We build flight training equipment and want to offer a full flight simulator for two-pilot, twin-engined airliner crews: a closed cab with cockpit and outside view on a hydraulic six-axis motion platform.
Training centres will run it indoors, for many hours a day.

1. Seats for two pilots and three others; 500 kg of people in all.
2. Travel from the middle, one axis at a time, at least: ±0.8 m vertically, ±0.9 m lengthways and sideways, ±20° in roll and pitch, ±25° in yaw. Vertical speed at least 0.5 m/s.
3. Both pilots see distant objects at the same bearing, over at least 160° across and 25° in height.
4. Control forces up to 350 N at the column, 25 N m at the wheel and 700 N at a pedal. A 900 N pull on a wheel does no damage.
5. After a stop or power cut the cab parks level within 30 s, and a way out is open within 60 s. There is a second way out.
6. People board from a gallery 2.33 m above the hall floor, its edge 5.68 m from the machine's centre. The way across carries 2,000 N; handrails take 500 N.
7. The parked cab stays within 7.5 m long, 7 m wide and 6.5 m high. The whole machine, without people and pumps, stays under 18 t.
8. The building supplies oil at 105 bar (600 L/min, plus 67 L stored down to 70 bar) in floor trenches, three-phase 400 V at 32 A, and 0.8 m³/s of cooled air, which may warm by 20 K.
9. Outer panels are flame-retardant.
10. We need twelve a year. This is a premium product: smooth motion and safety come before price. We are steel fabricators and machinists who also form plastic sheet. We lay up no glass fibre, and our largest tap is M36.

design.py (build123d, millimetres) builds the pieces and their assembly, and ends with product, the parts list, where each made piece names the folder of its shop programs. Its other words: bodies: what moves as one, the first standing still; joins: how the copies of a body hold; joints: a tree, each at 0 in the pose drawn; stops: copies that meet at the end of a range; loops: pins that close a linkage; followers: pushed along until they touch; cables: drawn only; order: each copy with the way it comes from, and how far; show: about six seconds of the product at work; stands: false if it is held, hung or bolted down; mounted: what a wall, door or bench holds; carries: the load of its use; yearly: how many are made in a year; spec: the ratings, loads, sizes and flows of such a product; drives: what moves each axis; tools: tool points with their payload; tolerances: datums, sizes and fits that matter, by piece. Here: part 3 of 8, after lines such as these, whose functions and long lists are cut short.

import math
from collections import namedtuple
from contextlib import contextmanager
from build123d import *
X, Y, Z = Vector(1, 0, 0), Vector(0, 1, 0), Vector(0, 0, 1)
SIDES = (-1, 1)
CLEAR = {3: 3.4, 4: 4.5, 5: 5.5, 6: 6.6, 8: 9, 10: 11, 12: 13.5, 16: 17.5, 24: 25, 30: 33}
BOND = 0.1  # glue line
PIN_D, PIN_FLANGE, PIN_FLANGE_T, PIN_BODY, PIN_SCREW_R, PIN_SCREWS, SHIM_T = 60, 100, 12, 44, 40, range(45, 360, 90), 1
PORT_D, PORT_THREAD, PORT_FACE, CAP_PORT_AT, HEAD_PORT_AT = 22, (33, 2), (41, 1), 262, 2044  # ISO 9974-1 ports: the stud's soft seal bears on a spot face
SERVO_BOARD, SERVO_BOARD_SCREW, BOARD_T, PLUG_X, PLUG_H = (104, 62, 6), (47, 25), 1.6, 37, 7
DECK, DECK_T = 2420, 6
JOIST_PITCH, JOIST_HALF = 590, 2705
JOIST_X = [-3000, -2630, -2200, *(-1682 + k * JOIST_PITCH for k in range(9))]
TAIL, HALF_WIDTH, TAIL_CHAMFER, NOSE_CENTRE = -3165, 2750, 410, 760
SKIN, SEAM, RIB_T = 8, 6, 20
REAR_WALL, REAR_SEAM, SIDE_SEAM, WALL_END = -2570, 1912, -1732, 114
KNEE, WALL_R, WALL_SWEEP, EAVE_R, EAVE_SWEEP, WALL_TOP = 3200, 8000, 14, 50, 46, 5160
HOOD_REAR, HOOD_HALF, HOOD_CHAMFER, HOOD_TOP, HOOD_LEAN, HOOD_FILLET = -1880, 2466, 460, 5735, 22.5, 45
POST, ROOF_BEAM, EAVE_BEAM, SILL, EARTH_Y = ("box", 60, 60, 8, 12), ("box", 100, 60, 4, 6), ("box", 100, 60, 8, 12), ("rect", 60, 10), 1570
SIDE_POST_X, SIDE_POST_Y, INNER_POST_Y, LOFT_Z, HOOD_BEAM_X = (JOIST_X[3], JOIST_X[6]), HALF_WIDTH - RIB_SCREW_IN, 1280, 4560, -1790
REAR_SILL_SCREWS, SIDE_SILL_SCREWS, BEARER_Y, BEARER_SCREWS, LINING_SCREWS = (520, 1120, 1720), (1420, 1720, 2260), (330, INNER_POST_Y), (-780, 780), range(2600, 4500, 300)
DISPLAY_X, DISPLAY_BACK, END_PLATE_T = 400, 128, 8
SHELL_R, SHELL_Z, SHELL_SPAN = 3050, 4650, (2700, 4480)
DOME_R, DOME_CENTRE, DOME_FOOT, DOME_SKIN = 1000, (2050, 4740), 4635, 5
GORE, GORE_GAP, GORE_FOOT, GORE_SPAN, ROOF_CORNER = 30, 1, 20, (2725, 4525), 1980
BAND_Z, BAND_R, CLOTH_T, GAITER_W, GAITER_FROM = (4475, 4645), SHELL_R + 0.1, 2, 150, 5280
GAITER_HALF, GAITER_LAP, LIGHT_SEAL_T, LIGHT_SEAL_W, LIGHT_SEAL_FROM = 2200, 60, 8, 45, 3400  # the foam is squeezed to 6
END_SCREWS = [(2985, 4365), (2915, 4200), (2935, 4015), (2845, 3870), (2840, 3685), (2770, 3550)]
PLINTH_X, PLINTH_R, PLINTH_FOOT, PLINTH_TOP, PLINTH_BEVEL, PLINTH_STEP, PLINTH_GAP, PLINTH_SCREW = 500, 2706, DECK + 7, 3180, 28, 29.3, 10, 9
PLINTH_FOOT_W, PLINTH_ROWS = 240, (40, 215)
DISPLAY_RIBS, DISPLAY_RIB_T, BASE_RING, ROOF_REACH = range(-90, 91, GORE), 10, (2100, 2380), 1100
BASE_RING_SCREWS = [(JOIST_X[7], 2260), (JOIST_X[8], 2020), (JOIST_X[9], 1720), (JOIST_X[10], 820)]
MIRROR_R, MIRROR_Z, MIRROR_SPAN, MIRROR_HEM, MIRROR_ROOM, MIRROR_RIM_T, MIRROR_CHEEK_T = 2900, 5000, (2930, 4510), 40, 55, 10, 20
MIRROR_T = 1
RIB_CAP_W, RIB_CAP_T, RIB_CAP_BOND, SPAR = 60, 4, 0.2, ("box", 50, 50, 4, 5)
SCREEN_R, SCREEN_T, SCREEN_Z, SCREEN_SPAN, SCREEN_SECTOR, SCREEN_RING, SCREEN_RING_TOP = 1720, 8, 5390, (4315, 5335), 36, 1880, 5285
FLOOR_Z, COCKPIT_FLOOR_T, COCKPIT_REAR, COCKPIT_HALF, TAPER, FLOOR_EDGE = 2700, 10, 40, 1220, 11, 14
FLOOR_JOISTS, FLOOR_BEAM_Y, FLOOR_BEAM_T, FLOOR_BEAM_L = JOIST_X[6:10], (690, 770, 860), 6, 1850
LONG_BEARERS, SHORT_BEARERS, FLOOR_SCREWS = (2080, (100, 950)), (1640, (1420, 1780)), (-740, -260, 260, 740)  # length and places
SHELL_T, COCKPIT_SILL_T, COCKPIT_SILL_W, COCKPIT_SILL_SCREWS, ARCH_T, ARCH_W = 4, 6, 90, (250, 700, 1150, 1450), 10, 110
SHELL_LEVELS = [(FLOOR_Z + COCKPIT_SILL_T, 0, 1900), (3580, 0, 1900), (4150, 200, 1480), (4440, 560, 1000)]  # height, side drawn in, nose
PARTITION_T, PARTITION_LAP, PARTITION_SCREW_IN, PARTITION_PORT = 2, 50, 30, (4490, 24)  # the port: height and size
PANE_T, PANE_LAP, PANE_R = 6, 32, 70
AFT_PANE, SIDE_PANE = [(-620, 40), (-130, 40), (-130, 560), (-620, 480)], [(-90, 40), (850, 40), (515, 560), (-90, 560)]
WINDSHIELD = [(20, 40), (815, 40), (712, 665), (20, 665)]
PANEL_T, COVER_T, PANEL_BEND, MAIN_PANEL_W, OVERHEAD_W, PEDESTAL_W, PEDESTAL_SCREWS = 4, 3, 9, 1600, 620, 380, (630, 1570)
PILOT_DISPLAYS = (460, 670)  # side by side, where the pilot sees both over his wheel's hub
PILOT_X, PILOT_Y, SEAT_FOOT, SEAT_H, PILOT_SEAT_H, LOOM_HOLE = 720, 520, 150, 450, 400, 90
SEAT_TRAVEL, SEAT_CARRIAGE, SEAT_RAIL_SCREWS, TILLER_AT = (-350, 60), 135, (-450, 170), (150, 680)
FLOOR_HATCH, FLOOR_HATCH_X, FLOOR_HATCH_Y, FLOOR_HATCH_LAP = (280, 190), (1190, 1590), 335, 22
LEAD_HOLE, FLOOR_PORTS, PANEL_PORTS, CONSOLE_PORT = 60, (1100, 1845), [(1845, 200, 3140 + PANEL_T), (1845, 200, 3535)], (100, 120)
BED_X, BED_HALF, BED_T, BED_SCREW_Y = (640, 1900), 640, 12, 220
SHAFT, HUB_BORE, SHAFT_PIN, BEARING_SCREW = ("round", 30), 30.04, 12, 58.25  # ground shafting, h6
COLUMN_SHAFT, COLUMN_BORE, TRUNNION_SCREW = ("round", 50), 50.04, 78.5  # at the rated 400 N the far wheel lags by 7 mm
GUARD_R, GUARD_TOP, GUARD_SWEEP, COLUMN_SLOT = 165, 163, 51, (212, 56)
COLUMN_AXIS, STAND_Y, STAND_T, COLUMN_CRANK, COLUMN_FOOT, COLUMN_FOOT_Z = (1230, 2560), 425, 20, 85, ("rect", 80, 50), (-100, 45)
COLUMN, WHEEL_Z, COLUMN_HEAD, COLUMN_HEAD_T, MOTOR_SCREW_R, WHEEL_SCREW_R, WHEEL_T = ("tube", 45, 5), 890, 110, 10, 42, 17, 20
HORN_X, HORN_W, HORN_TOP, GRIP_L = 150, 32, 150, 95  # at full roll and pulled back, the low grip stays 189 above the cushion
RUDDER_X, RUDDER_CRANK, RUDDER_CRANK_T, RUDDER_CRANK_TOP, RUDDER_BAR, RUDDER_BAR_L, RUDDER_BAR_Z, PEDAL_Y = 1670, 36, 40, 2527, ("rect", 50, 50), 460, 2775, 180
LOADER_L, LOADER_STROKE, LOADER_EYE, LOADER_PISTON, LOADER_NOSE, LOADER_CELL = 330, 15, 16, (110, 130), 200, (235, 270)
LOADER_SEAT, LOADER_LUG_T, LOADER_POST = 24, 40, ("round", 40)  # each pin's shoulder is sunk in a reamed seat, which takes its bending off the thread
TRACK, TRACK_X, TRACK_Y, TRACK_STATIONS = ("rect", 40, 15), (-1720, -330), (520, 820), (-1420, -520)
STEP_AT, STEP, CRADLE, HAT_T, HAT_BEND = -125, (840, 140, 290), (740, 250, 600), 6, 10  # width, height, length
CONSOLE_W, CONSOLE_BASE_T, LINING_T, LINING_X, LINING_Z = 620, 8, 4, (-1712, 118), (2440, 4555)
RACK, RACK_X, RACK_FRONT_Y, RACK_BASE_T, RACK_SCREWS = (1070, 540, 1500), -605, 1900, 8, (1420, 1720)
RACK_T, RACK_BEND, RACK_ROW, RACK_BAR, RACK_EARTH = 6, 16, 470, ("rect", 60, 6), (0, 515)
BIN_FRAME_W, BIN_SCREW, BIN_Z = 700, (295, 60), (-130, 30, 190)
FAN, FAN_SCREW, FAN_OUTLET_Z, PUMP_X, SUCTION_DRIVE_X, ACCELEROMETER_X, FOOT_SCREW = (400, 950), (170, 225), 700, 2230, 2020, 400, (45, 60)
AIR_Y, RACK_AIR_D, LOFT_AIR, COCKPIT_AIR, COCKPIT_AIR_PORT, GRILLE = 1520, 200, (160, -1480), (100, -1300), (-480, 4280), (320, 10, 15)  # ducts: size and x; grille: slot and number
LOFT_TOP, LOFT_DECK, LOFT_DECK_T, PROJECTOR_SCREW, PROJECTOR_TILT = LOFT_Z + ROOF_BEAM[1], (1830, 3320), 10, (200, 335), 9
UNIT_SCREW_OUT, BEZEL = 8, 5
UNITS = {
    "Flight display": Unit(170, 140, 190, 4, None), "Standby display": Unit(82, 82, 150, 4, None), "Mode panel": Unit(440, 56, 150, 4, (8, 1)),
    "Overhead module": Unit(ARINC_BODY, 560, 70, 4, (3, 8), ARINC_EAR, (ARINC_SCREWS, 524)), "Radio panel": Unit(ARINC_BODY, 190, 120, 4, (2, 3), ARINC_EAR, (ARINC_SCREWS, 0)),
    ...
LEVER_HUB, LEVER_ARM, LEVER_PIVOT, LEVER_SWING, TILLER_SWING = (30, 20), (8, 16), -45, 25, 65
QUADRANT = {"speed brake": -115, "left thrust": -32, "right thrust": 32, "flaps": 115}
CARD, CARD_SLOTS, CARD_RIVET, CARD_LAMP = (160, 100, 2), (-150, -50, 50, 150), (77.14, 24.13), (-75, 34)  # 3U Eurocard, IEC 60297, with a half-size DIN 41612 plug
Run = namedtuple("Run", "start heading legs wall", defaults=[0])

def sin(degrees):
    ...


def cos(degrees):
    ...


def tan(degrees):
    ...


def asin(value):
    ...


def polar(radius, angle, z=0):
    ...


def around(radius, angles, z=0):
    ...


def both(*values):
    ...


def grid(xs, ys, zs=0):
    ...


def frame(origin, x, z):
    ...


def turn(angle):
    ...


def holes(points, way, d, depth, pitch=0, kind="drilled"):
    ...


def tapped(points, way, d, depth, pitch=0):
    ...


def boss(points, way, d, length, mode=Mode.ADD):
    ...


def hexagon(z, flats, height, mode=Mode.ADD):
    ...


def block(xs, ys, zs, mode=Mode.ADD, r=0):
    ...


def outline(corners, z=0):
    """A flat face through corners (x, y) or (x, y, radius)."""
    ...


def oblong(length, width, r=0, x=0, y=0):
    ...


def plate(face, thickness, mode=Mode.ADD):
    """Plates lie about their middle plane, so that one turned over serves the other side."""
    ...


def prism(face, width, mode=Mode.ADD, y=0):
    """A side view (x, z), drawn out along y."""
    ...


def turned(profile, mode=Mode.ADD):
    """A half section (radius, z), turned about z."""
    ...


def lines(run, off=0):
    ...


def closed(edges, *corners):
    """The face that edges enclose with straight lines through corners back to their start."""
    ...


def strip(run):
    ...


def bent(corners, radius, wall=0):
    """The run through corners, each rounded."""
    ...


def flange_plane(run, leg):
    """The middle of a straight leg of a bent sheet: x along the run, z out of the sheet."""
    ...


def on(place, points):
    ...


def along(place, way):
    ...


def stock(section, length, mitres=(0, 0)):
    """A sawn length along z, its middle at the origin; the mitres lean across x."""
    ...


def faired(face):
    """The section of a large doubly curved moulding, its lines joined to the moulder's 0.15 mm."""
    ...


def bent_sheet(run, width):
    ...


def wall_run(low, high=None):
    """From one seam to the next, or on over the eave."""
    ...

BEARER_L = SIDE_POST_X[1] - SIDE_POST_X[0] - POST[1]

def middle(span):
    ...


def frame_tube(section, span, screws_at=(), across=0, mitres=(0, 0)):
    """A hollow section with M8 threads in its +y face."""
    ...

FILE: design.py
def make_loft_beam():
    return frame_tube(ROOF_BEAM, both(SIDE_POST_Y - 30))


def make_loft_bearer():
    return frame_tube(POST, both(BEARER_L / 2), BEARER_SCREWS)


# ---------------------------------------------------------------- display, about its upright axis
def dome_run(foot, inner):
    return Run((DOME_CENTRE[0] + DOME_R, foot), 90, [DOME_CENTRE[1] - foot, (DOME_R, 90), DOME_CENTRE[0] - inner], DOME_SKIN)


def sphere_run(radius, centre, span, wall, beyond=25):
    low, high = (asin((z - centre) / radius) for z in (span[0] - beyond, span[1] + beyond))
    return Run(polar(radius, low) + Y * centre, 90 + low, [(radius, high - low)], wall)


def sphere_r(radius, centre, z):
    return math.sqrt(radius ** 2 - (z - centre) ** 2)


SHELL_TAIL, SHELL = (sphere_run(SHELL_R, SHELL_Z, SHELL_SPAN, SKIN, beyond) for beyond in (0, 25))
SHELL_GORE = [sphere_run(SHELL_R, SHELL_Z, GORE_SPAN, SKIN, beyond) for beyond in (0, 50)] + [GORE_FOOT]
SCREEN_GORE = [sphere_run(SCREEN_R, SCREEN_Z, SCREEN_SPAN, SCREEN_T, beyond) for beyond in (0, 90)] + [GORE_FOOT, SCREEN_SECTOR]
DOME_TOP, DISPLAY_TAIL = DOME_CENTRE[1] + DOME_R, DISPLAY_X - DISPLAY_BACK
DOME_TAIL, DOME = dome_run(DOME_FOOT, ROOF_CORNER), dome_run(DOME_FOOT, 1)
DOME_GORE = [dome_run(GORE_SPAN[1] + 20 - beyond, ROOF_CORNER - DOME_SKIN - beyond) for beyond in (0, 120)] + [DOME_SKIN + 2]
SHELL_CAP = sphere_run(SHELL_R - SKIN - RIB_CAP_BOND, SHELL_Z, (SHELL_SPAN[0], GORE_SPAN[1]), RIB_CAP_T, 0)
DOME_CAP = Run((DOME_CENTRE[0] + DOME_R - DOME_SKIN - RIB_CAP_BOND, DOME_FOOT), 90, [DOME_CENTRE[1] - DOME_FOOT, (DOME_R - DOME_SKIN - RIB_CAP_BOND, 90)], RIB_CAP_T)


def gore_seam(run, foot, angle=GORE):
    """The plane on which a gore's four corners stand, and points along its left edge as seen from there."""
    seam = [p.rotate(Axis.Z, angle / 2) - Y * GORE_GAP for p in (Plane.XZ * Wire(lines(run, run.wall))).positions([k / 24 for k in range(25)])]
    chord, centre = seam[0] - seam[-1], (seam[0] + seam[-1]) / 2
    table = Plane((centre.X, 0, centre.Z), x_dir=(chord.X, 0, chord.Z), z_dir=chord.cross(Y)).offset(foot)
    return table, [table.to_local_coords(p) for p in seam]


def gore_band(table, section):
    upright = table.location.inverse()
    return revolve(upright * turn(-GORE) * UPRIGHT * section, Axis.Z.located(upright), 2 * GORE)


def gore(run, longer, foot, angle=GORE):
    """The skin between two ribs, standing on its corners."""
    table, seam = gore_seam(run, foot, angle)
    left, right = ([Vector(p.X, side * p.Y) for p in seam[::side]] for side in (1, -1))
    spans = [span for side in (left, right) for span in zip(side[::2], side[1::2], side[2::2])]
    edges = [Edge.make_three_point_arc(a, b, c) if (b - a).get_angle(c - b) > 0.05 else Edge.make_line(a, c) for a, b, c in spans]
    with BuildPart() as part:
        gore_band(table, strip(longer))
        extrude(Face(Wire([*edges, Edge.make_line(left[-1], right[0]), Edge.make_line(right[-1], left[0])])), DOME_R, dir=Z, mode=Mode.INTERSECT)
    return part.part


def make_shell_gore():
    return gore(*SHELL_GORE)


def make_shell_tail():
    return bent_sheet(SHELL_TAIL, DISPLAY_TAIL)


def make_dome_gore():
    return gore(*DOME_GORE)


def make_dome_tail():
    return bent_sheet(DOME_TAIL, DISPLAY_TAIL)


def make_dome_roof():
    with BuildPart() as part:
        plate(outline([(-DISPLAY_TAIL, 0), (-DISPLAY_TAIL, -ROOF_CORNER), *((p.X, p.Y) for p in around(ROOF_CORNER, range(-90, 1, GORE)))]), DOME_SKIN)
    return part.part


def mirror_edge(off, beyond=0):
    return lines(sphere_run(MIRROR_R + off, MIRROR_Z, MIRROR_SPAN, 0, beyond))

def make_mirror_film():
    """One seamless film that suction draws to its sphere. It touches only its rim: the hems are taped on the two rims, and the ends on the cheeks."""
    face, back = mirror_edge(-MIRROR_T - BOND, MIRROR_T + BOND)[0], mirror_edge(-BOND, BOND)[0]
    hems = [Wire.make_polygon([face @ end, ((back @ end).X + MIRROR_HEM, (face @ end).Y), back @ end + X * MIRROR_HEM, back @ end], close=False) for end in (0, 1)]
    section = Plane.XZ * faired(Face(Wire([face, back, *hems[0].edges(), *hems[1].edges()])))
    with BuildPart() as part:
        revolve(section.rotate(Axis.Z, -90), Axis.Z, 180)
        extrude([section.rotate(Axis.Z, a) for a in both(90)], MIRROR_CHEEK_T, dir=-X)
    return part.part


def make_mirror_cheek():
    """Shuts an end of the suction chamber, between film and rib."""
    inner, outer = mirror_edge(0)[0], mirror_edge(MIRROR_ROOM)[0]
    with BuildPart() as part:
        plate(Face(Wire([inner, outer, *(Edge.make_line(inner @ end, outer @ end) for end in (0, 1))])), MIRROR_CHEEK_T)
    return part.part


def make_shell_rib_cap():
    return bent_sheet(SHELL_CAP, RIB_CAP_W)


def make_dome_rib_cap():
    return bent_sheet(DOME_CAP, RIB_CAP_W)


def make_dome_spar():
    return frame_tube(SPAR, both(ROOF_REACH))


def make_dome_ridge():
    return frame_tube(SPAR, (SPAR[1] / 2, ROOF_REACH))


def make_screen_gore():
    """The V between two gores is filled with acrylic cement, and the whole is sanded as one, so that no seam shows."""
    return gore(*SCREEN_GORE)


def display_section(off):
    """All that lies inside shell and dome, so far below their skin."""
    low, high = lines(SHELL, off), lines(DOME, min(off, DOME_SKIN + BOND))
    return closed([*low, Edge.make_line(low[-1] @ 1, high[0] @ 0), *high], (1, DECK), ((low[0] @ 0).X, DECK))


def display_rib():
    """From the base ring up behind the mirror and over to the screen."""
    edge = mirror_edge(MIRROR_ROOM, 10)
    with BuildPart() as part:
        plate(display_section(SKIN + BOND), DISPLAY_RIB_T)
        plate(closed(edge, (2860, 4950), (2620, 5400), (2150, 5590), (SCREEN_RING, 5590), (SCREEN_RING - 20, SCREEN_RING_TOP), (SCREEN_R + 30, SCREEN_RING_TOP), (SCREEN_R - 30, 5610),
                     (ROOF_REACH, 5680), (ROOF_REACH, DOME_TOP), (0, DOME_TOP), (0, DECK), (BASE_RING[0] + 20, DECK)), DISPLAY_RIB_T, Mode.SUBTRACT)
        block((0, SHELL_R), (0, DECK + DISPLAY_RIB_T), both(DISPLAY_RIB_T), Mode.SUBTRACT)
    return part.part


def make_display_rib():
    """It stands clear of the film, so that the suction passes from bay to bay; its two caps are let into its back."""
    with BuildPart() as part:
        add(display_rib())
        for cap in (SHELL_CAP, DOME_CAP):
            seat = lines(cap, RIB_CAP_T)
            plate(closed(seat, lines(cap, -SKIN)[-1] @ 1, (2 * SHELL_R, (lines(cap, -SKIN)[-1] @ 1).Y), (2 * SHELL_R, (lines(cap, -SKIN)[0] @ 0).Y), lines(cap, -SKIN)[0] @ 0), DISPLAY_RIB_T, Mode.SUBTRACT)
    return part.part


def make_end_rib():
    with BuildPart() as part:
        add(display_rib())
        tapped([(*p, DISPLAY_RIB_T / 2) for p in END_SCREWS], -Z, 8, DISPLAY_RIB_T)
    return part.part


def sector(radii, angles):
    inner, outer = ([polar(r, a) for a in (angles[0], middle(angles), angles[1])] for r in radii)
    return Face(Wire([Edge.make_three_point_arc(*inner), Edge.make_line(inner[2], outer[2]), Edge.make_three_point_arc(*outer), Edge.make_line(outer[0], inner[0])]))


def make_base_ring():
    with BuildPart() as part:
        plate(sector(BASE_RING, (-90, 0)), DISPLAY_RIB_T)
        block((-DISPLAY_TAIL - 4, 0), (-BASE_RING[1], -BASE_RING[0]), both(DISPLAY_RIB_T / 2))
        holes([(x - DISPLAY_X, -y, DISPLAY_RIB_T / 2) for x, y in BASE_RING_SCREWS], -Z, CLEAR[10], DISPLAY_RIB_T)
    return part.part


RIM_Z = (MIRROR_SPAN[0] + MIRROR_RIM_T / 2, MIRROR_SPAN[1] - MIRROR_RIM_T / 2)


def mirror_rim(z):
    """Closes the suction chamber between two ribs; its lip meets the next rim's in front of each."""
    low, high = (z + k for k in both(MIRROR_RIM_T / 2))
    rib, cap = sphere_r(MIRROR_R + MIRROR_ROOM, MIRROR_Z, low), sphere_r(SHELL_R - SKIN - RIB_CAP_BOND - RIB_CAP_T, SHELL_Z, low)
    with BuildPart() as part:
        plate(sector((sphere_r(MIRROR_R, MIRROR_Z, high), sphere_r(SHELL_R - SKIN - 2 * BOND, SHELL_Z, low)), (0, GORE)), MIRROR_RIM_T)
        for angle in (0, GORE):
            for start, width in ((rib, DISPLAY_RIB_T), (cap, RIB_CAP_W + 0.4)):
                plate(turn(angle) * oblong(SHELL_R, width, 0, start - BOND + SHELL_R / 2), MIRROR_RIM_T, Mode.SUBTRACT)
    return part.part


def make_lower_mirror_rim():
    return mirror_rim(RIM_Z[0])


SUCTION_PORT, DEPTH_PORT, BREAKER_PORT, BLEED_PORT = around(sphere_r(MIRROR_R, MIRROR_Z, RIM_Z[0]) + 250, (6, 10, 16, 22), -MIRROR_RIM_T / 2)


def make_suction_rim():
    with BuildPart() as part:
        add(mirror_rim(RIM_Z[0]))
        holes([SUCTION_PORT], Z, 26, MIRROR_RIM_T)
        tapped([DEPTH_PORT], Z, 18, MIRROR_RIM_T, 1)
        tapped([BREAKER_PORT], Z, PORT_THREAD[0], MIRROR_RIM_T, PORT_THREAD[1])
        tapped([BLEED_PORT], Z, 16, MIRROR_RIM_T, 1.5)
    return part.part


def make_depth_sensor():
    with BuildPart() as part:
        boss([Z * 0], Z, 18, 40)
        hexagon(-14, 24, 14)
    return part.part


def make_vacuum_breaker():
    """Lets air in before the film can yield, whatever the blower does"""
    with BuildPart() as part:
        boss([Z * 0], Z, PORT_THREAD[0], 12)
        hexagon(-12, 41, 12)
        boss([Z * -12], -Z, 70, 55)
        boss([Z * 12], -Z, 26, 60, Mode.SUBTRACT)
    return part.part


def make_bleed_filter():
    """Its steady leak cools the blower, and lets the film back when that slows"""
    with BuildPart() as part:
        turned([(0, -30), (6, -30), (8, -8), (8, 10), (4, 10), (4, 0), (0, 0)])
        hexagon(-8, 19, 8)
    return part.part


def make_upper_mirror_rim():
    return mirror_rim(RIM_Z[1])


def make_screen_ring():
    with BuildPart() as part:
        plate(sector((sphere_r(SCREEN_R + 1.6 * BOND, SCREEN_Z, SCREEN_RING_TOP), SCREEN_RING), (-90, 90)), DISPLAY_RIB_T)
    return part.part


def end_plate(span, inner):
    with BuildPart() as part:
        plate(display_section(0), END_PLATE_T)
        block((inner, 2 * SHELL_R), span, both(END_PLATE_T), Mode.INTERSECT)
    return part.part


def make_lower_end_plate():
    with BuildPart() as part:
        add(end_plate((SHELL_SPAN[0], middle(BAND_Z) - 1), 2200))
        holes([(*p, END_PLATE_T / 2) for p in END_SCREWS], -Z, CLEAR[8], END_PLATE_T)
    return part.part


def make_upper_end_plate():
    return end_plate((middle(BAND_Z) + 1, 2 * DOME_TOP), 2000)


SIDE_BAND = Run((-DISPLAY_TAIL - END_PLATE_T, -BAND_R), 0, [DISPLAY_TAIL + END_PLATE_T, (BAND_R, 60)], -CLOTH_T)
NOSE_BAND = Run(polar(BAND_R, -29.98), 60.02, [(BAND_R, 59.96)], -CLOTH_T)


def make_side_band():
    return bent_sheet(SIDE_BAND, BAND_Z[1] - BAND_Z[0])


def make_nose_band():
    return bent_sheet(NOSE_BAND, BAND_Z[1] - BAND_Z[0])


def make_band_end():
    with BuildPart() as part:
        block((2560, BAND_R), BAND_Z, both(CLOTH_T / 2))
    return part.part


def make_gaiter():
    """Shuts the light out between hood and dome."""
    side = lambda z: HOOD_HALF - (z - WALL_TOP) * tan(HOOD_LEAN)
    with BuildPart() as part:
        plate(outline([(side(GAITER_FROM) - 20, GAITER_FROM), (side(GAITER_FROM) + GAITER_W, GAITER_FROM), (side(GAITER_FROM) + GAITER_W - 45, DOME_TOP), (side(DOME_TOP) - 60, DOME_TOP)]), CLOTH_T)
        plate(display_section(-2), CLOTH_T, Mode.INTERSECT)
    return part.part


ROOF_GAITER = bent([(WALL_END - GAITER_LAP, HOOD_TOP - BOND / 2), (WALL_END - 14, HOOD_TOP - BOND / 2), (DISPLAY_BACK - END_PLATE_T - 2, DOME_TOP + BOND), (DISPLAY_BACK + GAITER_LAP, DOME_TOP + BOND)], 10, CLOTH_T)


def make_roof_gaiter():
    """Carries the gaiter on across the roof, from hood to dome."""
    return bent_sheet(ROOF_GAITER, GAITER_HALF)


def make_light_seal():
    """On the display's end plates; the edges of wall and hood press into it."""
    edge = [Pos(HALF_WIDTH, 0) * e for e in lines(wall_run(LIGHT_SEAL_FROM))]
    hood = [(HOOD_HALF - (z - WALL_TOP) * tan(HOOD_LEAN), z) for z in ((edge[-1] @ 1).Y, HOOD_TOP - 25)]
    top = [(GAITER_HALF, HOOD_TOP), (DOME_CENTRE[0], HOOD_TOP), (DOME_CENTRE[0], HOOD_TOP - LIGHT_SEAL_W), (GAITER_HALF, HOOD_TOP - LIGHT_SEAL_W), (HOOD_HALF - LIGHT_SEAL_W, WALL_TOP)]
    with BuildPart() as part:
        plate(closed(edge, *hood, *top, *(edge[0] @ t - X * LIGHT_SEAL_W for t in (0.6, 0.3, 0))), LIGHT_SEAL_T)
    return part.part


def plinth_run(beyond=0):
    return bent([(0, PLINTH_FOOT - beyond), (0, PLINTH_TOP - PLINTH_BEVEL), (-PLINTH_BEVEL - beyond, PLINTH_TOP + beyond)], 20, SKIN)


PLINTH, PLINTH_HALF, END_COVER_L = plinth_run(), round((PLINTH_R - PLINTH_BEVEL - 12) * sin(PLINTH_STEP / 4)), round(PLINTH_X + PLINTH_R * cos(3 * PLINTH_STEP) - DISPLAY_BACK - PLINTH_GAP / 2)


def make_plinth_cover():
    with BuildPart() as part:
        revolve((Plane.XZ * faired(Pos(PLINTH_R, 0) * strip(plinth_run(20)))).rotate(Axis.Z, -20), Axis.Z, 40)
        block((0, 2 * PLINTH_R), both(PLINTH_HALF), (PLINTH_FOOT, PLINTH_TOP - 4), Mode.INTERSECT)
    return part.part


def make_plinth_end_cover():
    return bent_sheet(PLINTH, END_COVER_L)


PLINTH_FOOT_SCREWS, END_FOOT_SCREWS = [p for row in PLINTH_ROWS for p in around(PLINTH_R - row, both(PLINTH_SCREW))], grid([-row for row in PLINTH_ROWS], both(160))
END_COVER_AT = Pos(DISPLAY_BACK + END_COVER_L / 2, -PLINTH_R) * turn(-90)


def make_plinth_foot():
    with BuildPart() as part:
        plate(sector((PLINTH_R - PLINTH_FOOT_W, PLINTH_R - SKIN - BOND), both(13)), RIB_T)
        tapped([p + Z * RIB_T / 2 for p in PLINTH_FOOT_SCREWS], -Z, 6, RIB_T)
    return part.part


def make_end_cover_foot():
    with BuildPart() as part:
        block((-PLINTH_FOOT_W, -SKIN - BOND), both(END_COVER_L / 2 - 20), both(RIB_T / 2))
        tapped([p + Z * RIB_T / 2 for p in END_FOOT_SCREWS], -Z, 6, RIB_T)
    return part.part


def make_plinth_spacer():
    with BuildPart() as part:
        stock(SPACER, SPACER_L)
    return part.part


SPACER, SPACER_L = ("tube", 28, 10), 15


# ---------------------------------------------------------------- bought units in panels; z points out of the panel
def unit_screws(name, z):
    unit = UNITS[name]
    across, up = unit.spacing or (unit.width + 2 * UNIT_SCREW_OUT, (unit.height - 40) * (unit.height > 200))
    return grid(both(across / 2), both(up / 2) if up else 0, z)


def unit_windows(units, thickness):
    for name, at in units:
        unit = UNITS[name]
        extrude(at * oblong(unit.width + 1, unit.height + 1, 2), thickness + 1, both=True, mode=Mode.SUBTRACT)
        tapped(on(at, unit_screws(name, 0)), along(at, -Z), unit.screw, thickness)


def panel_unit(name):
    width, height, depth, screw, knobs, ear, _, lip = UNITS[name]
    with BuildPart() as part:
        block(both(width / 2), both(height / 2), (-depth, 3), r=2)
        block(both(width / 2 + ear), both(height / 2 + lip), (0, BEZEL))
        if knobs:
            spots = grid(*([size * ((k + 0.5) / n - 0.5) for k in range(n)] for size, n in zip((width, height), knobs)), BEZEL)
            extrude([Pos(p) * outline(around(11, range(0, 360, 45))) for p in spots], 16, dir=Z)
        else:
            block(both(width / 2 - 10), both(height / 2 - 10), (BEZEL - 2, BEZEL), Mode.SUBTRACT)
        holes(unit_screws(name, 0), Z, CLEAR[screw], BEZEL)
    return part.part


def make_flight_display():
    return panel_unit("Flight display")


def make_mode_panel():
    return panel_unit("Mode panel")


def make_overhead_module():
    return panel_unit("Overhead module")


def make_radio_panel():
    return panel_unit("Radio panel")


def make_flight_computer():
    return panel_unit("Flight computer")


def make_monitor():
    return panel_unit("Monitor")


def make_speaker():
    return panel_unit("Speaker")


def make_cabin_lamp():
    return panel_unit("Cabin lamp")


def make_smoke_detector():
    return panel_unit("Smoke detector")


def make_mains_unit():
    return panel_unit("Mains unit")


def make_power_supply():
    return panel_unit("Power supply")


def make_sound_amplifier():
    return panel_unit("Sound amplifier")


def make_loader_controller():
    return panel_unit("Loader controller")


def make_projector_drive():
    return panel_unit("Projector drive")


def make_symbol_generator():
    return panel_unit("Symbol generator")


def make_standby_display():
    return panel_unit("Standby display")


def lever_unit(name, places):
    """Each lever swings about x in a slot, whose ends stop it."""
    sides = [Vector(side * LEVER_ARM[1] / 2, up).rotate(Axis.Z, -side * LEVER_SWING) for side in SIDES for up in (0, 90)[::side]]
    with BuildPart() as part:
        add(panel_unit(name))
        for x in places:
            boss([(x - LEVER_HUB[1] / 2 - 0.05, 0, LEVER_PIVOT)], X, LEVER_HUB[0] + 0.06, LEVER_HUB[1] + 0.1, Mode.SUBTRACT)
            extrude(Pos(x, 0, LEVER_PIVOT) * (Plane.YZ * outline(sides)), LEVER_ARM[0] / 2 + 0.5, both=True, mode=Mode.SUBTRACT)
    return part.part


def lever(length, knob):
    with BuildPart() as part:
        boss([X * -LEVER_HUB[1] / 2], X, *LEVER_HUB)
        block(*(both(size / 2) for size in LEVER_ARM), (0, length))
        block(both(knob / 2), both(17), (length - 5, length + 29), r=9)
    return part.part


def make_throttle_unit():
    return lever_unit("Throttle unit", QUADRANT.values())


def make_thrust_lever():
    return lever(235, 52)


def make_quadrant_lever():
    return lever(155, 52)


def make_gear_lever_unit():
    return lever_unit("Gear lever unit", [0])


def make_gear_lever():
    return lever(120, 26)


def make_tiller_unit():
    with BuildPart() as part:
        add(panel_unit("Tiller unit"))
        boss([Z * (LEVER_PIVOT - 0.05)], Z, LEVER_HUB[0] + 0.06, BEZEL - LEVER_PIVOT, Mode.SUBTRACT)
        extrude(Pos(0, 0, LEVER_PIVOT - 0.05) * sector((5, 31), both(TILLER_SWING + 15)), 10.1, dir=Z, mode=Mode.SUBTRACT)
    return part.part


def make_tiller():
    with BuildPart() as part:
        boss([Z * LEVER_PIVOT], Z, LEVER_HUB[0], 35 - LEVER_PIVOT)
        extrude(Pos(0, 0, LEVER_PIVOT) * sector((5, 30), both(15)), 10, dir=Z)
        block(both(12), (0, 100), (21, 33))
        boss([(0, 90, 33)], Z, 34, 55)
    return part.part


def make_stop_button():
    with BuildPart() as part:
        add(panel_unit("Stop button"))
        turned([(0, 0), (11, 0), (11, 18), (20, 20), (20, 28), (12, 33), (0, 33)])
    return part.part


def make_card_bin():
    room = (BEZEL - CARD[0] - 0.4, BEZEL)
    with BuildPart() as part:
        add(panel_unit("Card bin"))
        block(both(213), both(CARD[1] / 2 - 2), room, Mode.SUBTRACT)
        block(both(213), both(30), (room[0] - 9, BEZEL), Mode.SUBTRACT)
        for x in CARD_SLOTS:
            block((x - 0.15, x + BOARD_T + 0.15), both(CARD[1] / 2 + 0.2), room, Mode.SUBTRACT)
    return part.part


def make_interface_card():
    with BuildPart() as part:
        extrude(oblong(*CARD), BOARD_T, dir=Z)
        holes(grid(CARD_RIVET[0], both(CARD_RIVET[1])), Z, 2.85, BOARD_T)
    return part.part


def make_bin_cover():
    unit = UNITS["Card bin"]
    with BuildPart() as part:
        plate(oblong(unit.width + 2 * unit.ear, unit.height, 3), COVER_T)
        holes(unit_screws("Card bin", COVER_T / 2), -Z, CLEAR[6], COVER_T)
        holes(grid([x + 6 for x in CARD_SLOTS], both(CARD_LAMP[1]), COVER_T / 2), -Z, 11, COVER_T)  # for air, and for each card's lamp
    return part.part


def fitted(run, leg, *units):
    """Units on a leg of a bent panel, each so far along and across it."""
    return [(name, flange_plane(run, leg) * Pos(p) * turn(-90)) for name, ups, acrosses in units for p in grid(ups, acrosses)]


# ---------------------------------------------------------------- cockpit floor and shell
FLOOR_UNDER = FLOOR_Z - COCKPIT_FLOOR_T
FLOOR_BEAM_TOP, FLOOR_BEAM_X = FLOOR_UNDER - POST[2], middle(FLOOR_JOISTS[1:3])
FLOOR_BEAM = Run((FLOOR_BEAM_Y[0], FLOOR_BEAM_TOP), 0, [FLOOR_BEAM_Y[1] - FLOOR_BEAM_Y[0] - 16, (16, -90), FLOOR_BEAM_TOP - DECK - FLOOR_BEAM_T - 26, (10, 90),
                                                        FLOOR_BEAM_Y[2] - FLOOR_BEAM_Y[1] - 10], -FLOOR_BEAM_T)
LOOM_Z = middle((DECK, FLOOR_BEAM_TOP))


def make_floor_beam():
    with BuildPart() as part:
        prism(strip(FLOOR_BEAM), FLOOR_BEAM_L)
        holes(grid(TRACK_Y[1], [x - FLOOR_BEAM_X for x in FLOOR_JOISTS], DECK), Z, CLEAR[10], FLOOR_BEAM_T)
        holes(grid(FLOOR_BEAM_Y[1], (-JOIST_PITCH, 0, JOIST_PITCH), LOOM_Z), -X, LOOM_HOLE, FLOOR_BEAM_T)
    return part.part


def make_long_floor_bearer():
    return frame_tube(POST, both(LONG_BEARERS[0] / 2), FLOOR_SCREWS)


def make_short_floor_bearer():
    return frame_tube(POST, both(SHORT_BEARERS[0] / 2), FLOOR_SCREWS)


def cockpit_half(x):
    return COCKPIT_HALF - (x - COCKPIT_REAR) * tan(TAPER)


def shell_level(number):
    """Its four corners, from the right rear by the nose to the left rear."""
    z, drawn_in, nose = SHELL_LEVELS[number]
    return [Vector(x, side * (cockpit_half(x) - drawn_in), z) for side in SIDES for x in (COCKPIT_REAR, nose)[::-side]]


def inset(corners, by, radius=0):
    """The corners of a convex outline, so far inside it."""
    points = [Vector(*tuple(c)[:2]) for c in corners]
    inward = [Z.cross(b - a).normalized() for a, b in zip(points, points[1:] + points[:1])]
    moved = [p + (m + n) * (by / (1 + m.dot(n))) for p, m, n in zip(points, inward[-1:] + inward, inward)]
    return [(p.X, p.Y, radius) for p in moved]


def floor_screws(z):
    return grid(LONG_BEARERS[1] + SHORT_BEARERS[1], FLOOR_SCREWS, z)


def cockpit_sill_screws(z):
    return [Vector(x, side * round(cockpit_half(x) - 55), z) for x in COCKPIT_SILL_SCREWS for side in SIDES]


def seat_screws(z):
    return grid(both(SEAT_FOOT), both(SEAT_FOOT), z)


def pedestal_screws(z):
    return grid(PEDESTAL_SCREWS, both(PEDESTAL_W / 2 - 40), z)


FLOOR_HATCHES = [Pos(p) for p in grid(FLOOR_HATCH_X, both(FLOOR_HATCH_Y))]


def hatch_screws(z):
    return grid(both((FLOOR_HATCH[0] + FLOOR_HATCH_LAP) / 2), 0, z)


def make_floor_hatch():
    """Over the pins and valves of the control loaders."""
    with BuildPart() as part:
        plate(oblong(*(size + 2 * FLOOR_HATCH_LAP for size in FLOOR_HATCH), 20), PANEL_T)
        holes(hatch_screws(PANEL_T / 2), -Z, CLEAR[6], PANEL_T)
    return part.part


def make_cockpit_floor():
    top = COCKPIT_FLOOR_T / 2
    with BuildPart() as part:
        plate(outline(inset(shell_level(0), -FLOOR_EDGE, 10)), COCKPIT_FLOOR_T)
        for y in both(PILOT_Y):
            plate(oblong(*COLUMN_SLOT, 2, COLUMN_AXIS[0], y), COCKPIT_FLOOR_T, Mode.SUBTRACT)
            plate(oblong(COLUMN_HEAD_T + 6, COLUMN_HEAD + 10, 4, COLUMN_AXIS[0], y), COCKPIT_FLOOR_T, Mode.SUBTRACT)  # lets the column's head through, and then the wheel's lead
            holes([(RUDDER_X, y, top)], -Z, SHAFT[1] + 4, COCKPIT_FLOOR_T)
            tapped(grid([RUDDER_X + x for x in both(BEARING_SCREW)], y, top), -Z, 10, COCKPIT_FLOOR_T)
            tapped(on(Pos(PILOT_X, y), grid(SEAT_RAIL_SCREWS, both(SEAT_FOOT), top)), -Z, 8, COCKPIT_FLOOR_T)
        holes(floor_screws(top), -Z, CLEAR[8], COCKPIT_FLOOR_T)
        for at in FLOOR_HATCHES:
            plate(at * oblong(*FLOOR_HATCH, 30), COCKPIT_FLOOR_T, Mode.SUBTRACT)
            tapped(on(at, hatch_screws(top)), -Z, 6, COCKPIT_FLOOR_T)
        holes(grid(FLOOR_PORTS, 0, top), -Z, LEAD_HOLE, COCKPIT_FLOOR_T)
        tapped(cockpit_sill_screws(top) + pedestal_screws(top), -Z, 8, COCKPIT_FLOOR_T)
    return part.part


def make_cockpit_sill():
    inner = inset(shell_level(0), COCKPIT_SILL_W)
    with BuildPart() as part:
        plate(outline(inset(shell_level(0), -FLOOR_EDGE, 10)), COCKPIT_SILL_T)
        plate(outline([(0, inner[0][1]), *inner, (0, inner[-1][1])]), COCKPIT_SILL_T, Mode.SUBTRACT)
        plate(oblong(140, 80, 20, 1815), COCKPIT_SILL_T, Mode.SUBTRACT)
        holes(cockpit_sill_screws(COCKPIT_SILL_T / 2), -Z, CLEAR[8], COCKPIT_SILL_T)
    return part.part


def arch_corners():
    left = [shell_level(k)[-1] for k in range(len(SHELL_LEVELS))]
    return [(side * p.Y, p.Z if p is not left[0] else 0) for side in (1, -1) for p in left[::side]]


def partition_screws(side, z):
    waist, shoulder, crown = (c[:2] for c in inset(arch_corners(), PARTITION_SCREW_IN)[1:4])
    return [Vector(side * round(y), round(height), z) for y, height in ((waist[0], FLOOR_Z + 100), waist, shoulder, crown, (100, crown[1]))]


def make_cockpit_arch():
    with BuildPart() as part:
        plate(outline(inset(arch_corners(), -FLOOR_EDGE, 20)), ARCH_T)
        plate(outline(inset(arch_corners(), ARCH_W, 300)), ARCH_T, Mode.SUBTRACT)
        block(both(2 * COCKPIT_HALF), (SHELL_LEVELS[0][0], LOFT_TOP), both(ARCH_T), Mode.INTERSECT)
        for side in SIDES:
            tapped(partition_screws(side, ARCH_T / 2), -Z, 6, ARCH_T)
    return part.part


def make_partition():
    """One half of the wall that keeps the cabin's light from the screen: from the cockpit's arch out to the lining and up to the projector deck."""
    with BuildPart() as part:
        block((0, INNER_POST_Y - POST[1] / 2 - LINING_T - 1), (SHELL_LEVELS[0][0] + 1, LOFT_TOP - 1), both(PARTITION_T / 2))
        plate(outline(inset(arch_corners(), PARTITION_LAP, 20)), PARTITION_T, Mode.SUBTRACT)
        plate(oblong(POST[1] + 2, 2 * POST[1] + 2, 2, BEARER_Y[0], LOFT_TOP), PARTITION_T, Mode.SUBTRACT)
        holes([(0, PARTITION_PORT[0], PARTITION_T / 2)], -Z, PARTITION_PORT[1], PARTITION_T)
        holes(partition_screws(1, PARTITION_T / 2), -Z, CLEAR[6], PARTITION_T)
    return part.part


def facet(*corners):
    """Where a flat sheet of the shell lies, and its outline; the inner edges of neighbours meet."""
    a, b, _, d = corners
    plane = Plane((a + b) / 2, x_dir=b - a, z_dir=(b - a).cross(d - a))
    return plane.location * Pos(0, 0, SHELL_T / 2), [tuple(plane.to_local_coords(c))[:2] for c in corners]


SIDE_FACETS, NOSE_FACETS = ([facet(*shell_level(k)[n:n + 2], *shell_level(k + 1)[n:n + 2][::-1]) for k in range(3)] for n in (0, 1))
ROOF_FACET = facet(*shell_level(3)[1:], shell_level(3)[0])


def pane_screws(pane, z):
    ring = inset(pane, PANE_LAP / 2)
    return [Vector(round((a[0] + b[0]) / 2), round((a[1] + b[1]) / 2), z) for a, b in zip(ring, ring[1:] + ring[:1])]


def shell_sheet(sheet, *panes):
    with BuildPart() as part:
        plate(outline(sheet[1]), SHELL_T)
        for pane in panes:
            plate(outline(inset(pane, PANE_LAP, PANE_R - PANE_LAP)), SHELL_T, Mode.SUBTRACT)
            tapped(pane_screws(pane, SHELL_T / 2), -Z, 4, SHELL_T)
    return part.part


def make_cockpit_side():
    with BuildPart() as part:
        add(shell_sheet(SIDE_FACETS[0]))
        unit_windows([("Tiller unit", Pos(*TILLER_AT, SHELL_T / 2))], SHELL_T)
    return part.part


def make_side_window_frame():
    return shell_sheet(SIDE_FACETS[1], AFT_PANE, SIDE_PANE)


def make_side_brow():
    return shell_sheet(SIDE_FACETS[2])


def make_cockpit_nose():
    return shell_sheet(NOSE_FACETS[0])


def make_windshield_frame():
    return shell_sheet(NOSE_FACETS[1], WINDSHIELD, [(-x, y) for x, y in WINDSHIELD[::-1]])


def make_front_brow():
    return shell_sheet(NOSE_FACETS[2])


def make_cockpit_roof():
    return shell_sheet(ROOF_FACET)


def glazing(pane):
    with BuildPart() as part:
        plate(outline(inset(pane, 0, PANE_R)), PANE_T)
        holes(pane_screws(pane, PANE_T / 2), -Z, 5, PANE_T)
    return part.part


def make_aft_pane():
    return glazing(AFT_PANE)


def make_side_pane():
    return glazing(SIDE_PANE)


def make_windshield():
    return glazing(WINDSHIELD)


NOSE_X, ROOF_Z = SHELL_LEVELS[0][2], SHELL_LEVELS[-1][0]
PEDESTAL_CORNERS = [(660, FLOOR_Z + PANEL_T), (660, 3050), (1300, 3050), (1540, 3122), (1540, FLOOR_Z + PANEL_T)]
CONSOLE_CORNERS = [(-380, 640), (-380, 700), (-130, 720), (60, 1400), (200, 1400)]
MAIN_PANEL, GLARESHIELD, OVERHEAD, PEDESTAL, CONSOLE = (bent(corners, PANEL_BEND, -PANEL_T) for corners in (
    [(NOSE_X, 3140), (1570, 3140), (1640, 3535), (NOSE_X, 3535)], [(1520, 3540), (1520, 3645), (NOSE_X, 3570)], [(990, ROOF_Z), (990, 4250), (300, 4350), (300, ROOF_Z)],
    [(610, FLOOR_Z + PANEL_T), *PEDESTAL_CORNERS, (1590, FLOOR_Z + PANEL_T)], CONSOLE_CORNERS))
MAIN_UNITS = fitted(MAIN_PANEL, 2, ("Flight display", 100, sorted([0, *both(*PILOT_DISPLAYS)])), ("Flight display", -72, 0))
STANDBY_UNIT, GEAR_UNIT = fitted(MAIN_PANEL, 2, ("Standby display", 14, 290), ("Gear lever unit", 14, -260))
GLARESHIELD_UNITS = fitted(GLARESHIELD, 0, ("Mode panel", -8, 0))
OVERHEAD_UNITS = fitted(OVERHEAD, 2, ("Overhead module", 0, (-190, 0, 190)))
PEDESTAL_UNITS = fitted(PEDESTAL, 4, ("Stop button", -265, 0), ("Radio panel", -115, both(92)), ("Throttle unit", 150, 0)) + fitted(PEDESTAL, 6, ("Flight computer", -8, both(92)))
CONSOLE_UNITS = fitted(CONSOLE, 2, ("Stop button", 0, 220)) + fitted(CONSOLE, 4, ("Monitor", both(165), 0))


def instrument_panel(run, width, units, *loom):
    with BuildPart() as part:
        prism(strip(run), width)
        unit_windows(units, abs(run.wall))
        if loom:
            holes(*loom, abs(run.wall))
    return part.part


def make_main_panel():
    return instrument_panel(MAIN_PANEL, MAIN_PANEL_W, [*MAIN_UNITS, STANDBY_UNIT, GEAR_UNIT], PANEL_PORTS, -Z, LEAD_HOLE)


def make_glareshield():
    return instrument_panel(GLARESHIELD, MAIN_PANEL_W, GLARESHIELD_UNITS)


def make_overhead_panel():
    return instrument_panel(OVERHEAD, OVERHEAD_W, OVERHEAD_UNITS)


def make_pedestal():
    return instrument_panel(PEDESTAL, PEDESTAL_W, PEDESTAL_UNITS, pedestal_screws(FLOOR_Z), Z, CLEAR[8])


def make_pedestal_cheek():
    with BuildPart() as part:
        plate(outline([(*c, PANEL_BEND) for c in PEDESTAL_CORNERS]), COVER_T)
    return part.part


def hat(size):
    width, height, _ = size
    heel, crown = (HAT_BEND, 90), (HAT_BEND + HAT_T, -90)
    foot, leg = 85 - HAT_BEND, height - 2 * crown[0]
    return Run((-width / 2 - 85, HAT_T), 0, [foot, heel, leg, crown, width - 2 * crown[0], crown, leg, heel, foot], -HAT_T)

def hat_screws(size, z):
    return grid(both(size[0] / 2 + 55), both(size[2] / 2 - 40), z)


def make_step():
    with BuildPart() as part:
        prism(strip(hat(STEP)), STEP[2])
        holes(hat_screws(STEP, 0), Z, CLEAR[6], HAT_T)
    return part.part


def seat_back(cushion):
    with BuildPart() as part:
        block((-110, 0), both(235), (0, 660), r=35)
        block((-85, -5), both(130), (620, 860), r=30)
    return Pos(-170, 0, cushion - 50) * Rot(0, -10, 0) * part.part


def seat_top(foot, cushion):
    back = seat_back(cushion)
    with BuildPart() as part:
        block(both(SEAT_CARRIAGE), both(SEAT_CARRIAGE), (foot, 50))
        block(both(85), both(85), (40, cushion - 100), r=15)
        block((-240, 240), both(240), (cushion - 120, cushion), r=35)
        add(back)
        for side in SIDES:
            block((-290, 120), sorted((side * 215, side * 280)), (cushion + 180, cushion + 230), r=15)
    return part.part


def make_seat():
    with BuildPart() as part:
        add(seat_top(8, SEAT_H))
        for p in seat_screws(0):
            block((p.X - 25, p.X + 25), (p.Y - 25, p.Y + 25), (0, 12))
        holes(seat_screws(0), Z, CLEAR[8], 12)
    return part.part


def seat_rails(span, play=0, mode=Mode.ADD):
    for y in both(100):
        block(span, [y + k for k in both(8 + play)], (8, 26), mode)
        block(span, [y + k for k in both(18 + play)], (24 - play, 36 + play), mode)


def make_pilot_seat():
    """It runs back past the pedestal to let the pilot in, and locks where his eyes and feet want it."""
    with BuildPart() as part:
        add(seat_top(14, PILOT_SEAT_H))
        seat_rails(both(SEAT_CARRIAGE), 0.04, Mode.SUBTRACT)
    return part.part


def make_seat_base():
    back, front = SEAT_TRAVEL[0] - SEAT_CARRIAGE, SEAT_TRAVEL[1] + SEAT_CARRIAGE
    with BuildPart() as part:
        block((back - 15, front + 15), both(SEAT_FOOT + 20), (0, 12))
        seat_rails((back, front))
        for stop in ((back - 15, back), (front, front + 15)):
            block(stop, both(SEAT_CARRIAGE - 10), (12, 44))
        holes(grid(SEAT_RAIL_SCREWS, both(SEAT_FOOT)), Z, CLEAR[8], 12)
    return part.part


# ---------------------------------------------------------------- flight controls
BED_TOP = DECK + BED_T
COLUMN_SHAFT_L, COLUMN_Z, RUDDER_SHAFT_Z = 2 * PILOT_Y + COLUMN_FOOT[2], (GUARD_TOP, WHEEL_Z - COLUMN_HEAD / 2 - 10), (BED_TOP + 2, RUDDER_BAR_Z + RUDDER_BAR[2] / 2)


def bed_screws(z):
    return grid(FLOOR_JOISTS[1:], both(BED_SCREW_Y), z)


def make_control_bed():
    with BuildPart() as part:
        plate(oblong(BED_X[1] - BED_X[0], 2 * BED_HALF, 20, middle(BED_X)), BED_T)
        holes(bed_screws(BED_T / 2), -Z, CLEAR[10], BED_T)
        tapped(grid([RUDDER_X + x for x in both(BEARING_SCREW)], both(PILOT_Y), BED_T / 2), -Z, 10, BED_T)
    return part.part


def make_shaft_stand():
    foot = BED_TOP - COLUMN_AXIS[1]
    with BuildPart() as part:
        plate(outline([(-110, foot), (110, foot), (105, 55, 20), (-105, 55, 20)]), STAND_T)
        holes([Z * STAND_T / 2], -Z, COLUMN_SHAFT[1] + 4, STAND_T)
        tapped(grid(both(TRUNNION_SCREW), 0, STAND_T / 2), -Z, 16, STAND_T)
    return part.part


def make_bearing_housing():
    with BuildPart() as part:
        extrude(outline([(-74, -12), (-20, -39), (20, -39), (74, -12), (74, 12), (20, 39), (-20, 39), (-74, 12)]), 14, dir=Z)
        boss([Z * 14], Z, 76, 17)
        turned([(0, 0), (23, 0), (23, 9.97), (31.03, 9.97), (31.03, 26.03), (23, 26.03), (23, 31), (0, 31)], Mode.SUBTRACT)
        holes(grid(both(BEARING_SCREW), 0), Z, CLEAR[10], 14)
    return part.part


def make_bearing_insert():
    with BuildPart() as part:
        turned([(SHAFT[1] / 2 + 0.01, 2), (22.5, 2), (22.5, 10), (31, 10), (31, 26), (22.5, 26), (22.5, 42), (SHAFT[1] / 2 + 0.01, 42)])
        tapped([(0, 22.5, 37)], -Y, 6, 9)
    return part.part


def make_trunnion_housing():
    with BuildPart() as part:
        extrude(outline([(-98, -16), (-30, -58), (30, -58), (98, -16), (98, 16), (30, 58), (-30, 58), (-98, 16)]), 18, dir=Z)
        boss([Z * 18], Z, 108, 22)
        turned([(0, 0), (32, 0), (32, 9.97), (45.03, 9.97), (45.03, 34.03), (32, 34.03), (32, 40), (0, 40)], Mode.SUBTRACT)
        holes(grid(both(TRUNNION_SCREW), 0), Z, CLEAR[16], 18)
    return part.part


def make_trunnion_insert():
    with BuildPart() as part:
        turned([(COLUMN_SHAFT[1] / 2 + 0.01, 3), (31.5, 3), (31.5, 10), (45, 10), (45, 34), (31.5, 34), (31.5, 55), (COLUMN_SHAFT[1] / 2 + 0.01, 55)])
        tapped([(0, 31.5, 47)], -Y, 10, 9)
    return part.part


def make_column_shaft():
    with BuildPart() as part:
        stock(COLUMN_SHAFT, COLUMN_SHAFT_L)
        holes(grid(COLUMN_SHAFT[1] / 2, 0, both(PILOT_Y)), -X, SHAFT_PIN, COLUMN_SHAFT[1], kind="reamed")
    return part.part


def pin_seat(at, way, depth):
    holes([at], way, 12, LOADER_SEAT, kind="reamed")
    tapped([at], way, 10, depth)


def make_column_foot():
    _, depth, width = COLUMN_FOOT
    with BuildPart() as part:
        block(both(depth / 2), both(width / 2), COLUMN_FOOT_Z)
        holes([Y * width / 2], -Y, COLUMN_BORE, width, kind="bored")
        holes([X * depth / 2], -X, SHAFT_PIN, depth, kind="reamed")
        pin_seat((0, width / 2, -COLUMN_CRANK), -Y, width)
    return part.part


def make_column_guard():
    """A sector about the shaft, between foot and column: it fills the floor's slot to 3 mm at every angle."""
    tip, crown = polar(GUARD_R, 90 - GUARD_SWEEP), polar(GUARD_R, asin(GUARD_TOP / GUARD_R))
    with BuildPart() as part:
        rim = Edge.make_three_point_arc(tip, polar(GUARD_R, 90 - GUARD_SWEEP / 2), crown)
        plate(closed([rim], (0, GUARD_TOP), (0, COLUMN_FOOT_Z[1]), (COLUMN_FOOT[1] / 2, COLUMN_FOOT_Z[1])), COLUMN_FOOT[2])
        mirror(about=Plane.YZ)
    return part.part


def make_column():
    with BuildPart() as part:
        stock(COLUMN, COLUMN_Z[1] - COLUMN_Z[0])
    return part.part


def make_column_head():
    half, foot = COLUMN_HEAD / 2, COLUMN_Z[1] - WHEEL_Z
    with BuildPart() as part:
        plate(outline([(-28, foot), (28, foot), (half, -35, 20), (half, half, 40), (-half, half, 40), (-half, -35, 20)]), COLUMN_HEAD_T)
        holes([Z * COLUMN_HEAD_T / 2], -Z, 54, COLUMN_HEAD_T)
        holes(around(MOTOR_SCREW_R, PIN_SCREWS, COLUMN_HEAD_T / 2), -Z, CLEAR[6], COLUMN_HEAD_T)
    return part.part


def make_wheel_motor():
    with BuildPart() as part:
        turned([(0, -90), (46, -90), (50, -86), (50, 0), (25.03, 0), (25.03, -13.97), (32, -13.97), (32, -80.03), (0, -80.03)])
        tapped(around(MOTOR_SCREW_R, PIN_SCREWS), -Z, 6, 12)
    return part.part


def make_wheel_rotor():
    with BuildPart() as part:
        turned([(0, -80), (31.5, -80), (31.5, -14), (25, -14), (25, 60), (0, 60)])
        tapped(around(WHEEL_SCREW_R, PIN_SCREWS, 60), -Z, 5, 12)
    return part.part


def make_control_wheel():
    horn = [(35, -40, 20), (HORN_X + HORN_W / 2, 10, 50), (HORN_X + HORN_W / 2, HORN_TOP, 14), (HORN_X - HORN_W / 2, HORN_TOP, 14), (HORN_X - HORN_W / 2, 38, 20), (52, 14, 10), (38, 45, 15)]
    with BuildPart() as part:
        plate(outline([(side * x, y, r) for side in (1, -1) for x, y, r in horn[::side]]), WHEEL_T)
        holes(around(WHEEL_SCREW_R, PIN_SCREWS, WHEEL_T / 2), -Z, CLEAR[5], WHEEL_T)
    return part.part


def make_wheel_grip():
    with BuildPart() as part:
        extrude(Pos(0, 0, -GRIP_L) * oblong(HORN_W + 10, WHEEL_T + 12, 12), GRIP_L + 10, dir=Z)
        fillet(part.faces().sort_by(Axis.Z)[-1].edges(), 8)
        block(both(HORN_W / 2 + BOND), both(WHEEL_T / 2 + BOND), (-GRIP_L, 0), Mode.SUBTRACT)
    return part.part


def make_rudder_shaft():
    with BuildPart() as part:
        stock(SHAFT, RUDDER_SHAFT_Z[1] - RUDDER_SHAFT_Z[0])
        holes([(SHAFT[1] / 2, 0, RUDDER_BAR_Z - middle(RUDDER_SHAFT_Z))], -X, SHAFT_PIN, SHAFT[1], kind="reamed")
    return part.part


def make_rudder_crank():
    with BuildPart() as part:
        plate(outline([(-30, -30, 28), (0, -30), (RUDDER_CRANK + 16, -16, 14), (RUDDER_CRANK + 16, 16, 14), (0, 30), (-30, 30, 28)]), RUDDER_CRANK_T)
        holes([Z * RUDDER_CRANK_T / 2], -Z, SHAFT[1], RUDDER_CRANK_T)
        pin_seat((RUDDER_CRANK, 0, RUDDER_CRANK_T / 2), -Z, RUDDER_CRANK_T)
    return part.part


def make_rudder_bar():
    with BuildPart() as part:
        stock(RUDDER_BAR, RUDDER_BAR_L)
        holes([Y * RUDDER_BAR[2] / 2], -Y, HUB_BORE, RUDDER_BAR[2], kind="bored")
        holes([X * RUDDER_BAR[1] / 2], -X, SHAFT_PIN, RUDDER_BAR[1], kind="reamed")
    return part.part


PEDAL, PEDAL_W, TOE_SCREW = Run((0, -20), 90, [55, (26, -25), 150], 10), 90, 25
TOE = flange_plane(PEDAL, 2) * frame((35, 0, -PEDAL.wall), X, -Z)


def make_pedal():
    with BuildPart() as part:
        prism(strip(PEDAL), PEDAL_W)
        holes(on(TOE, grid(0, both(TOE_SCREW))), along(TOE, -Z), CLEAR[6], PEDAL.wall)
    return part.part


def make_toe_brake():
    with BuildPart() as part:
        block(both(38), both(PEDAL_W / 2), (0, 18), r=3)
        tapped(grid(0, both(TOE_SCREW)), Z, 6, 12)
    return part.part


def make_loader_post():
    with BuildPart() as part:
        stock(LOADER_POST, RUDDER_CRANK_TOP - BED_TOP)
        pin_seat(Z * (RUDDER_CRANK_TOP - BED_TOP) / 2, -Z, LOADER_SEAT + 22)
    return part.part


def make_loader_lug():
    foot = BED_TOP - COLUMN_AXIS[1] + COLUMN_CRANK
    with BuildPart() as part:
        plate(outline([(-40, foot), (40, foot), (20, 20, 15), (-20, 20, 15)]), LOADER_LUG_T)
        pin_seat(Z * LOADER_LUG_T / 2, -Z, LOADER_LUG_T)
    return part.part


def loader_eye(z):
    boss([(0, 0.1 - LOADER_EYE / 2, z)], Y, 28, LOADER_EYE - 0.2)
    holes([(0, -LOADER_EYE / 2, z)], Y, 12.04, LOADER_EYE)


def make_loader_barrel():
    back, front = LOADER_PISTON[0] - LOADER_STROKE, LOADER_PISTON[1] + LOADER_STROKE
    with BuildPart() as part:
        turned([(0, 10), (7, 10), (7, 60), (25, 60), (25, LOADER_NOSE), (8.03, LOADER_NOSE), (8.03, front), (16, front), (16, back), (0, back)])
        block((20, 85), both(30), (back - 15, front + 15), r=4)
        loader_eye(0)
    return part.part


def make_loader_rod():
    with BuildPart() as part:
        for d, (back, front) in ((31.94, LOADER_PISTON), (16, (LOADER_PISTON[1], LOADER_CELL[0])), (36, LOADER_CELL), (14, (LOADER_CELL[1], LOADER_L - 10))):
            boss([Z * back], Z, d, front - back)
        loader_eye(LOADER_L)
    return part.part


# ---------------------------------------------------------------- cabin equipment
TRACK_TOP, TRACK_JOISTS, LOOM_Y = DECK + TRACK[2], JOIST_X[3:6], INNER_POST_Y + 70
RACK_FRONT = bent([(-RACK[0] / 2, RACK[1]), (-RACK[0] / 2, 0), (RACK[0] / 2, 0), (RACK[0] / 2, RACK[1])], RACK_BEND, RACK_T)
RACK_BAYS = [flange_plane(RACK_FRONT, 2) * Pos(p) for p in grid(both(255), (-RACK_ROW, 0, RACK_ROW))]
BIN_FRAME = bent([(-110, 0), (0, 0), (0, 620)], RACK_BEND, RACK_T)
BINS = fitted(BIN_FRAME, 2, ("Card bin", BIN_Z, 0))
LINING_UNITS = [("Speaker", -1400, 4150), ("Speaker", -200, 4150), ("Cabin lamp", -800, 4430)]
SMOKE_X, LOFT_HOLE, LOFT_HOLE_D, LOFT_EARTH = -1400, (-1200, 1400), 120, (-1000, 1440)


def make_seat_track():
    with BuildPart() as part:
        stock(TRACK, TRACK_X[1] - TRACK_X[0])
        holes(grid(0, TRACK[2] / 2, [x - middle(TRACK_X) for x in TRACK_JOISTS]), -Y, CLEAR[10], TRACK[2])
        tapped(grid(0, TRACK[2] / 2, [x + k - middle(TRACK_X) for x in TRACK_STATIONS for k in both(SEAT_FOOT)]), -Y, 8, TRACK[2])
    return part.part


def make_console_base():
    with BuildPart() as part:
        plate(oblong(430, CONSOLE_W + 30, 10), CONSOLE_BASE_T)
        holes(seat_screws(CONSOLE_BASE_T / 2), -Z, CLEAR[8], CONSOLE_BASE_T)
        holes(grid(TRACK_JOISTS[-1] - TRACK_STATIONS[1], both(SEAT_FOOT), CONSOLE_BASE_T / 2), -Z, 24, CONSOLE_BASE_T)
    return part.part


def make_console_cheek():
    with BuildPart() as part:
        plate(outline([(-200, CONSOLE_BASE_T), (-200, 560, 60), *((*c, PANEL_BEND) for c in CONSOLE_CORNERS[:-1]), CONSOLE_CORNERS[-1], (200, CONSOLE_BASE_T)]), COVER_T)
        holes([(*CONSOLE_PORT, COVER_T / 2)], -Z, LEAD_HOLE, COVER_T)
    return part.part


def make_console_face():
    return instrument_panel(CONSOLE, CONSOLE_W, CONSOLE_UNITS)


def make_console_back():
    with BuildPart() as part:
        block(both(CONSOLE_W / 2 + COVER_T), (CONSOLE_BASE_T, CONSOLE_CORNERS[-1][1]), both(COVER_T / 2))
    return part.part


def make_rack_front():
    with BuildPart() as part:
        add(instrument_panel(RACK_FRONT, RACK[2], [("Power supply", at) for at in RACK_BAYS]))
        for side in SIDES:
            holes([(side * RACK[0] / 2, RACK_BASE_T + RACK[2] / 2 - FAN_OUTLET_Z, RACK_FRONT_Y - AIR_Y)], X * -side, RACK_AIR_D, RACK_T)
    return part.part
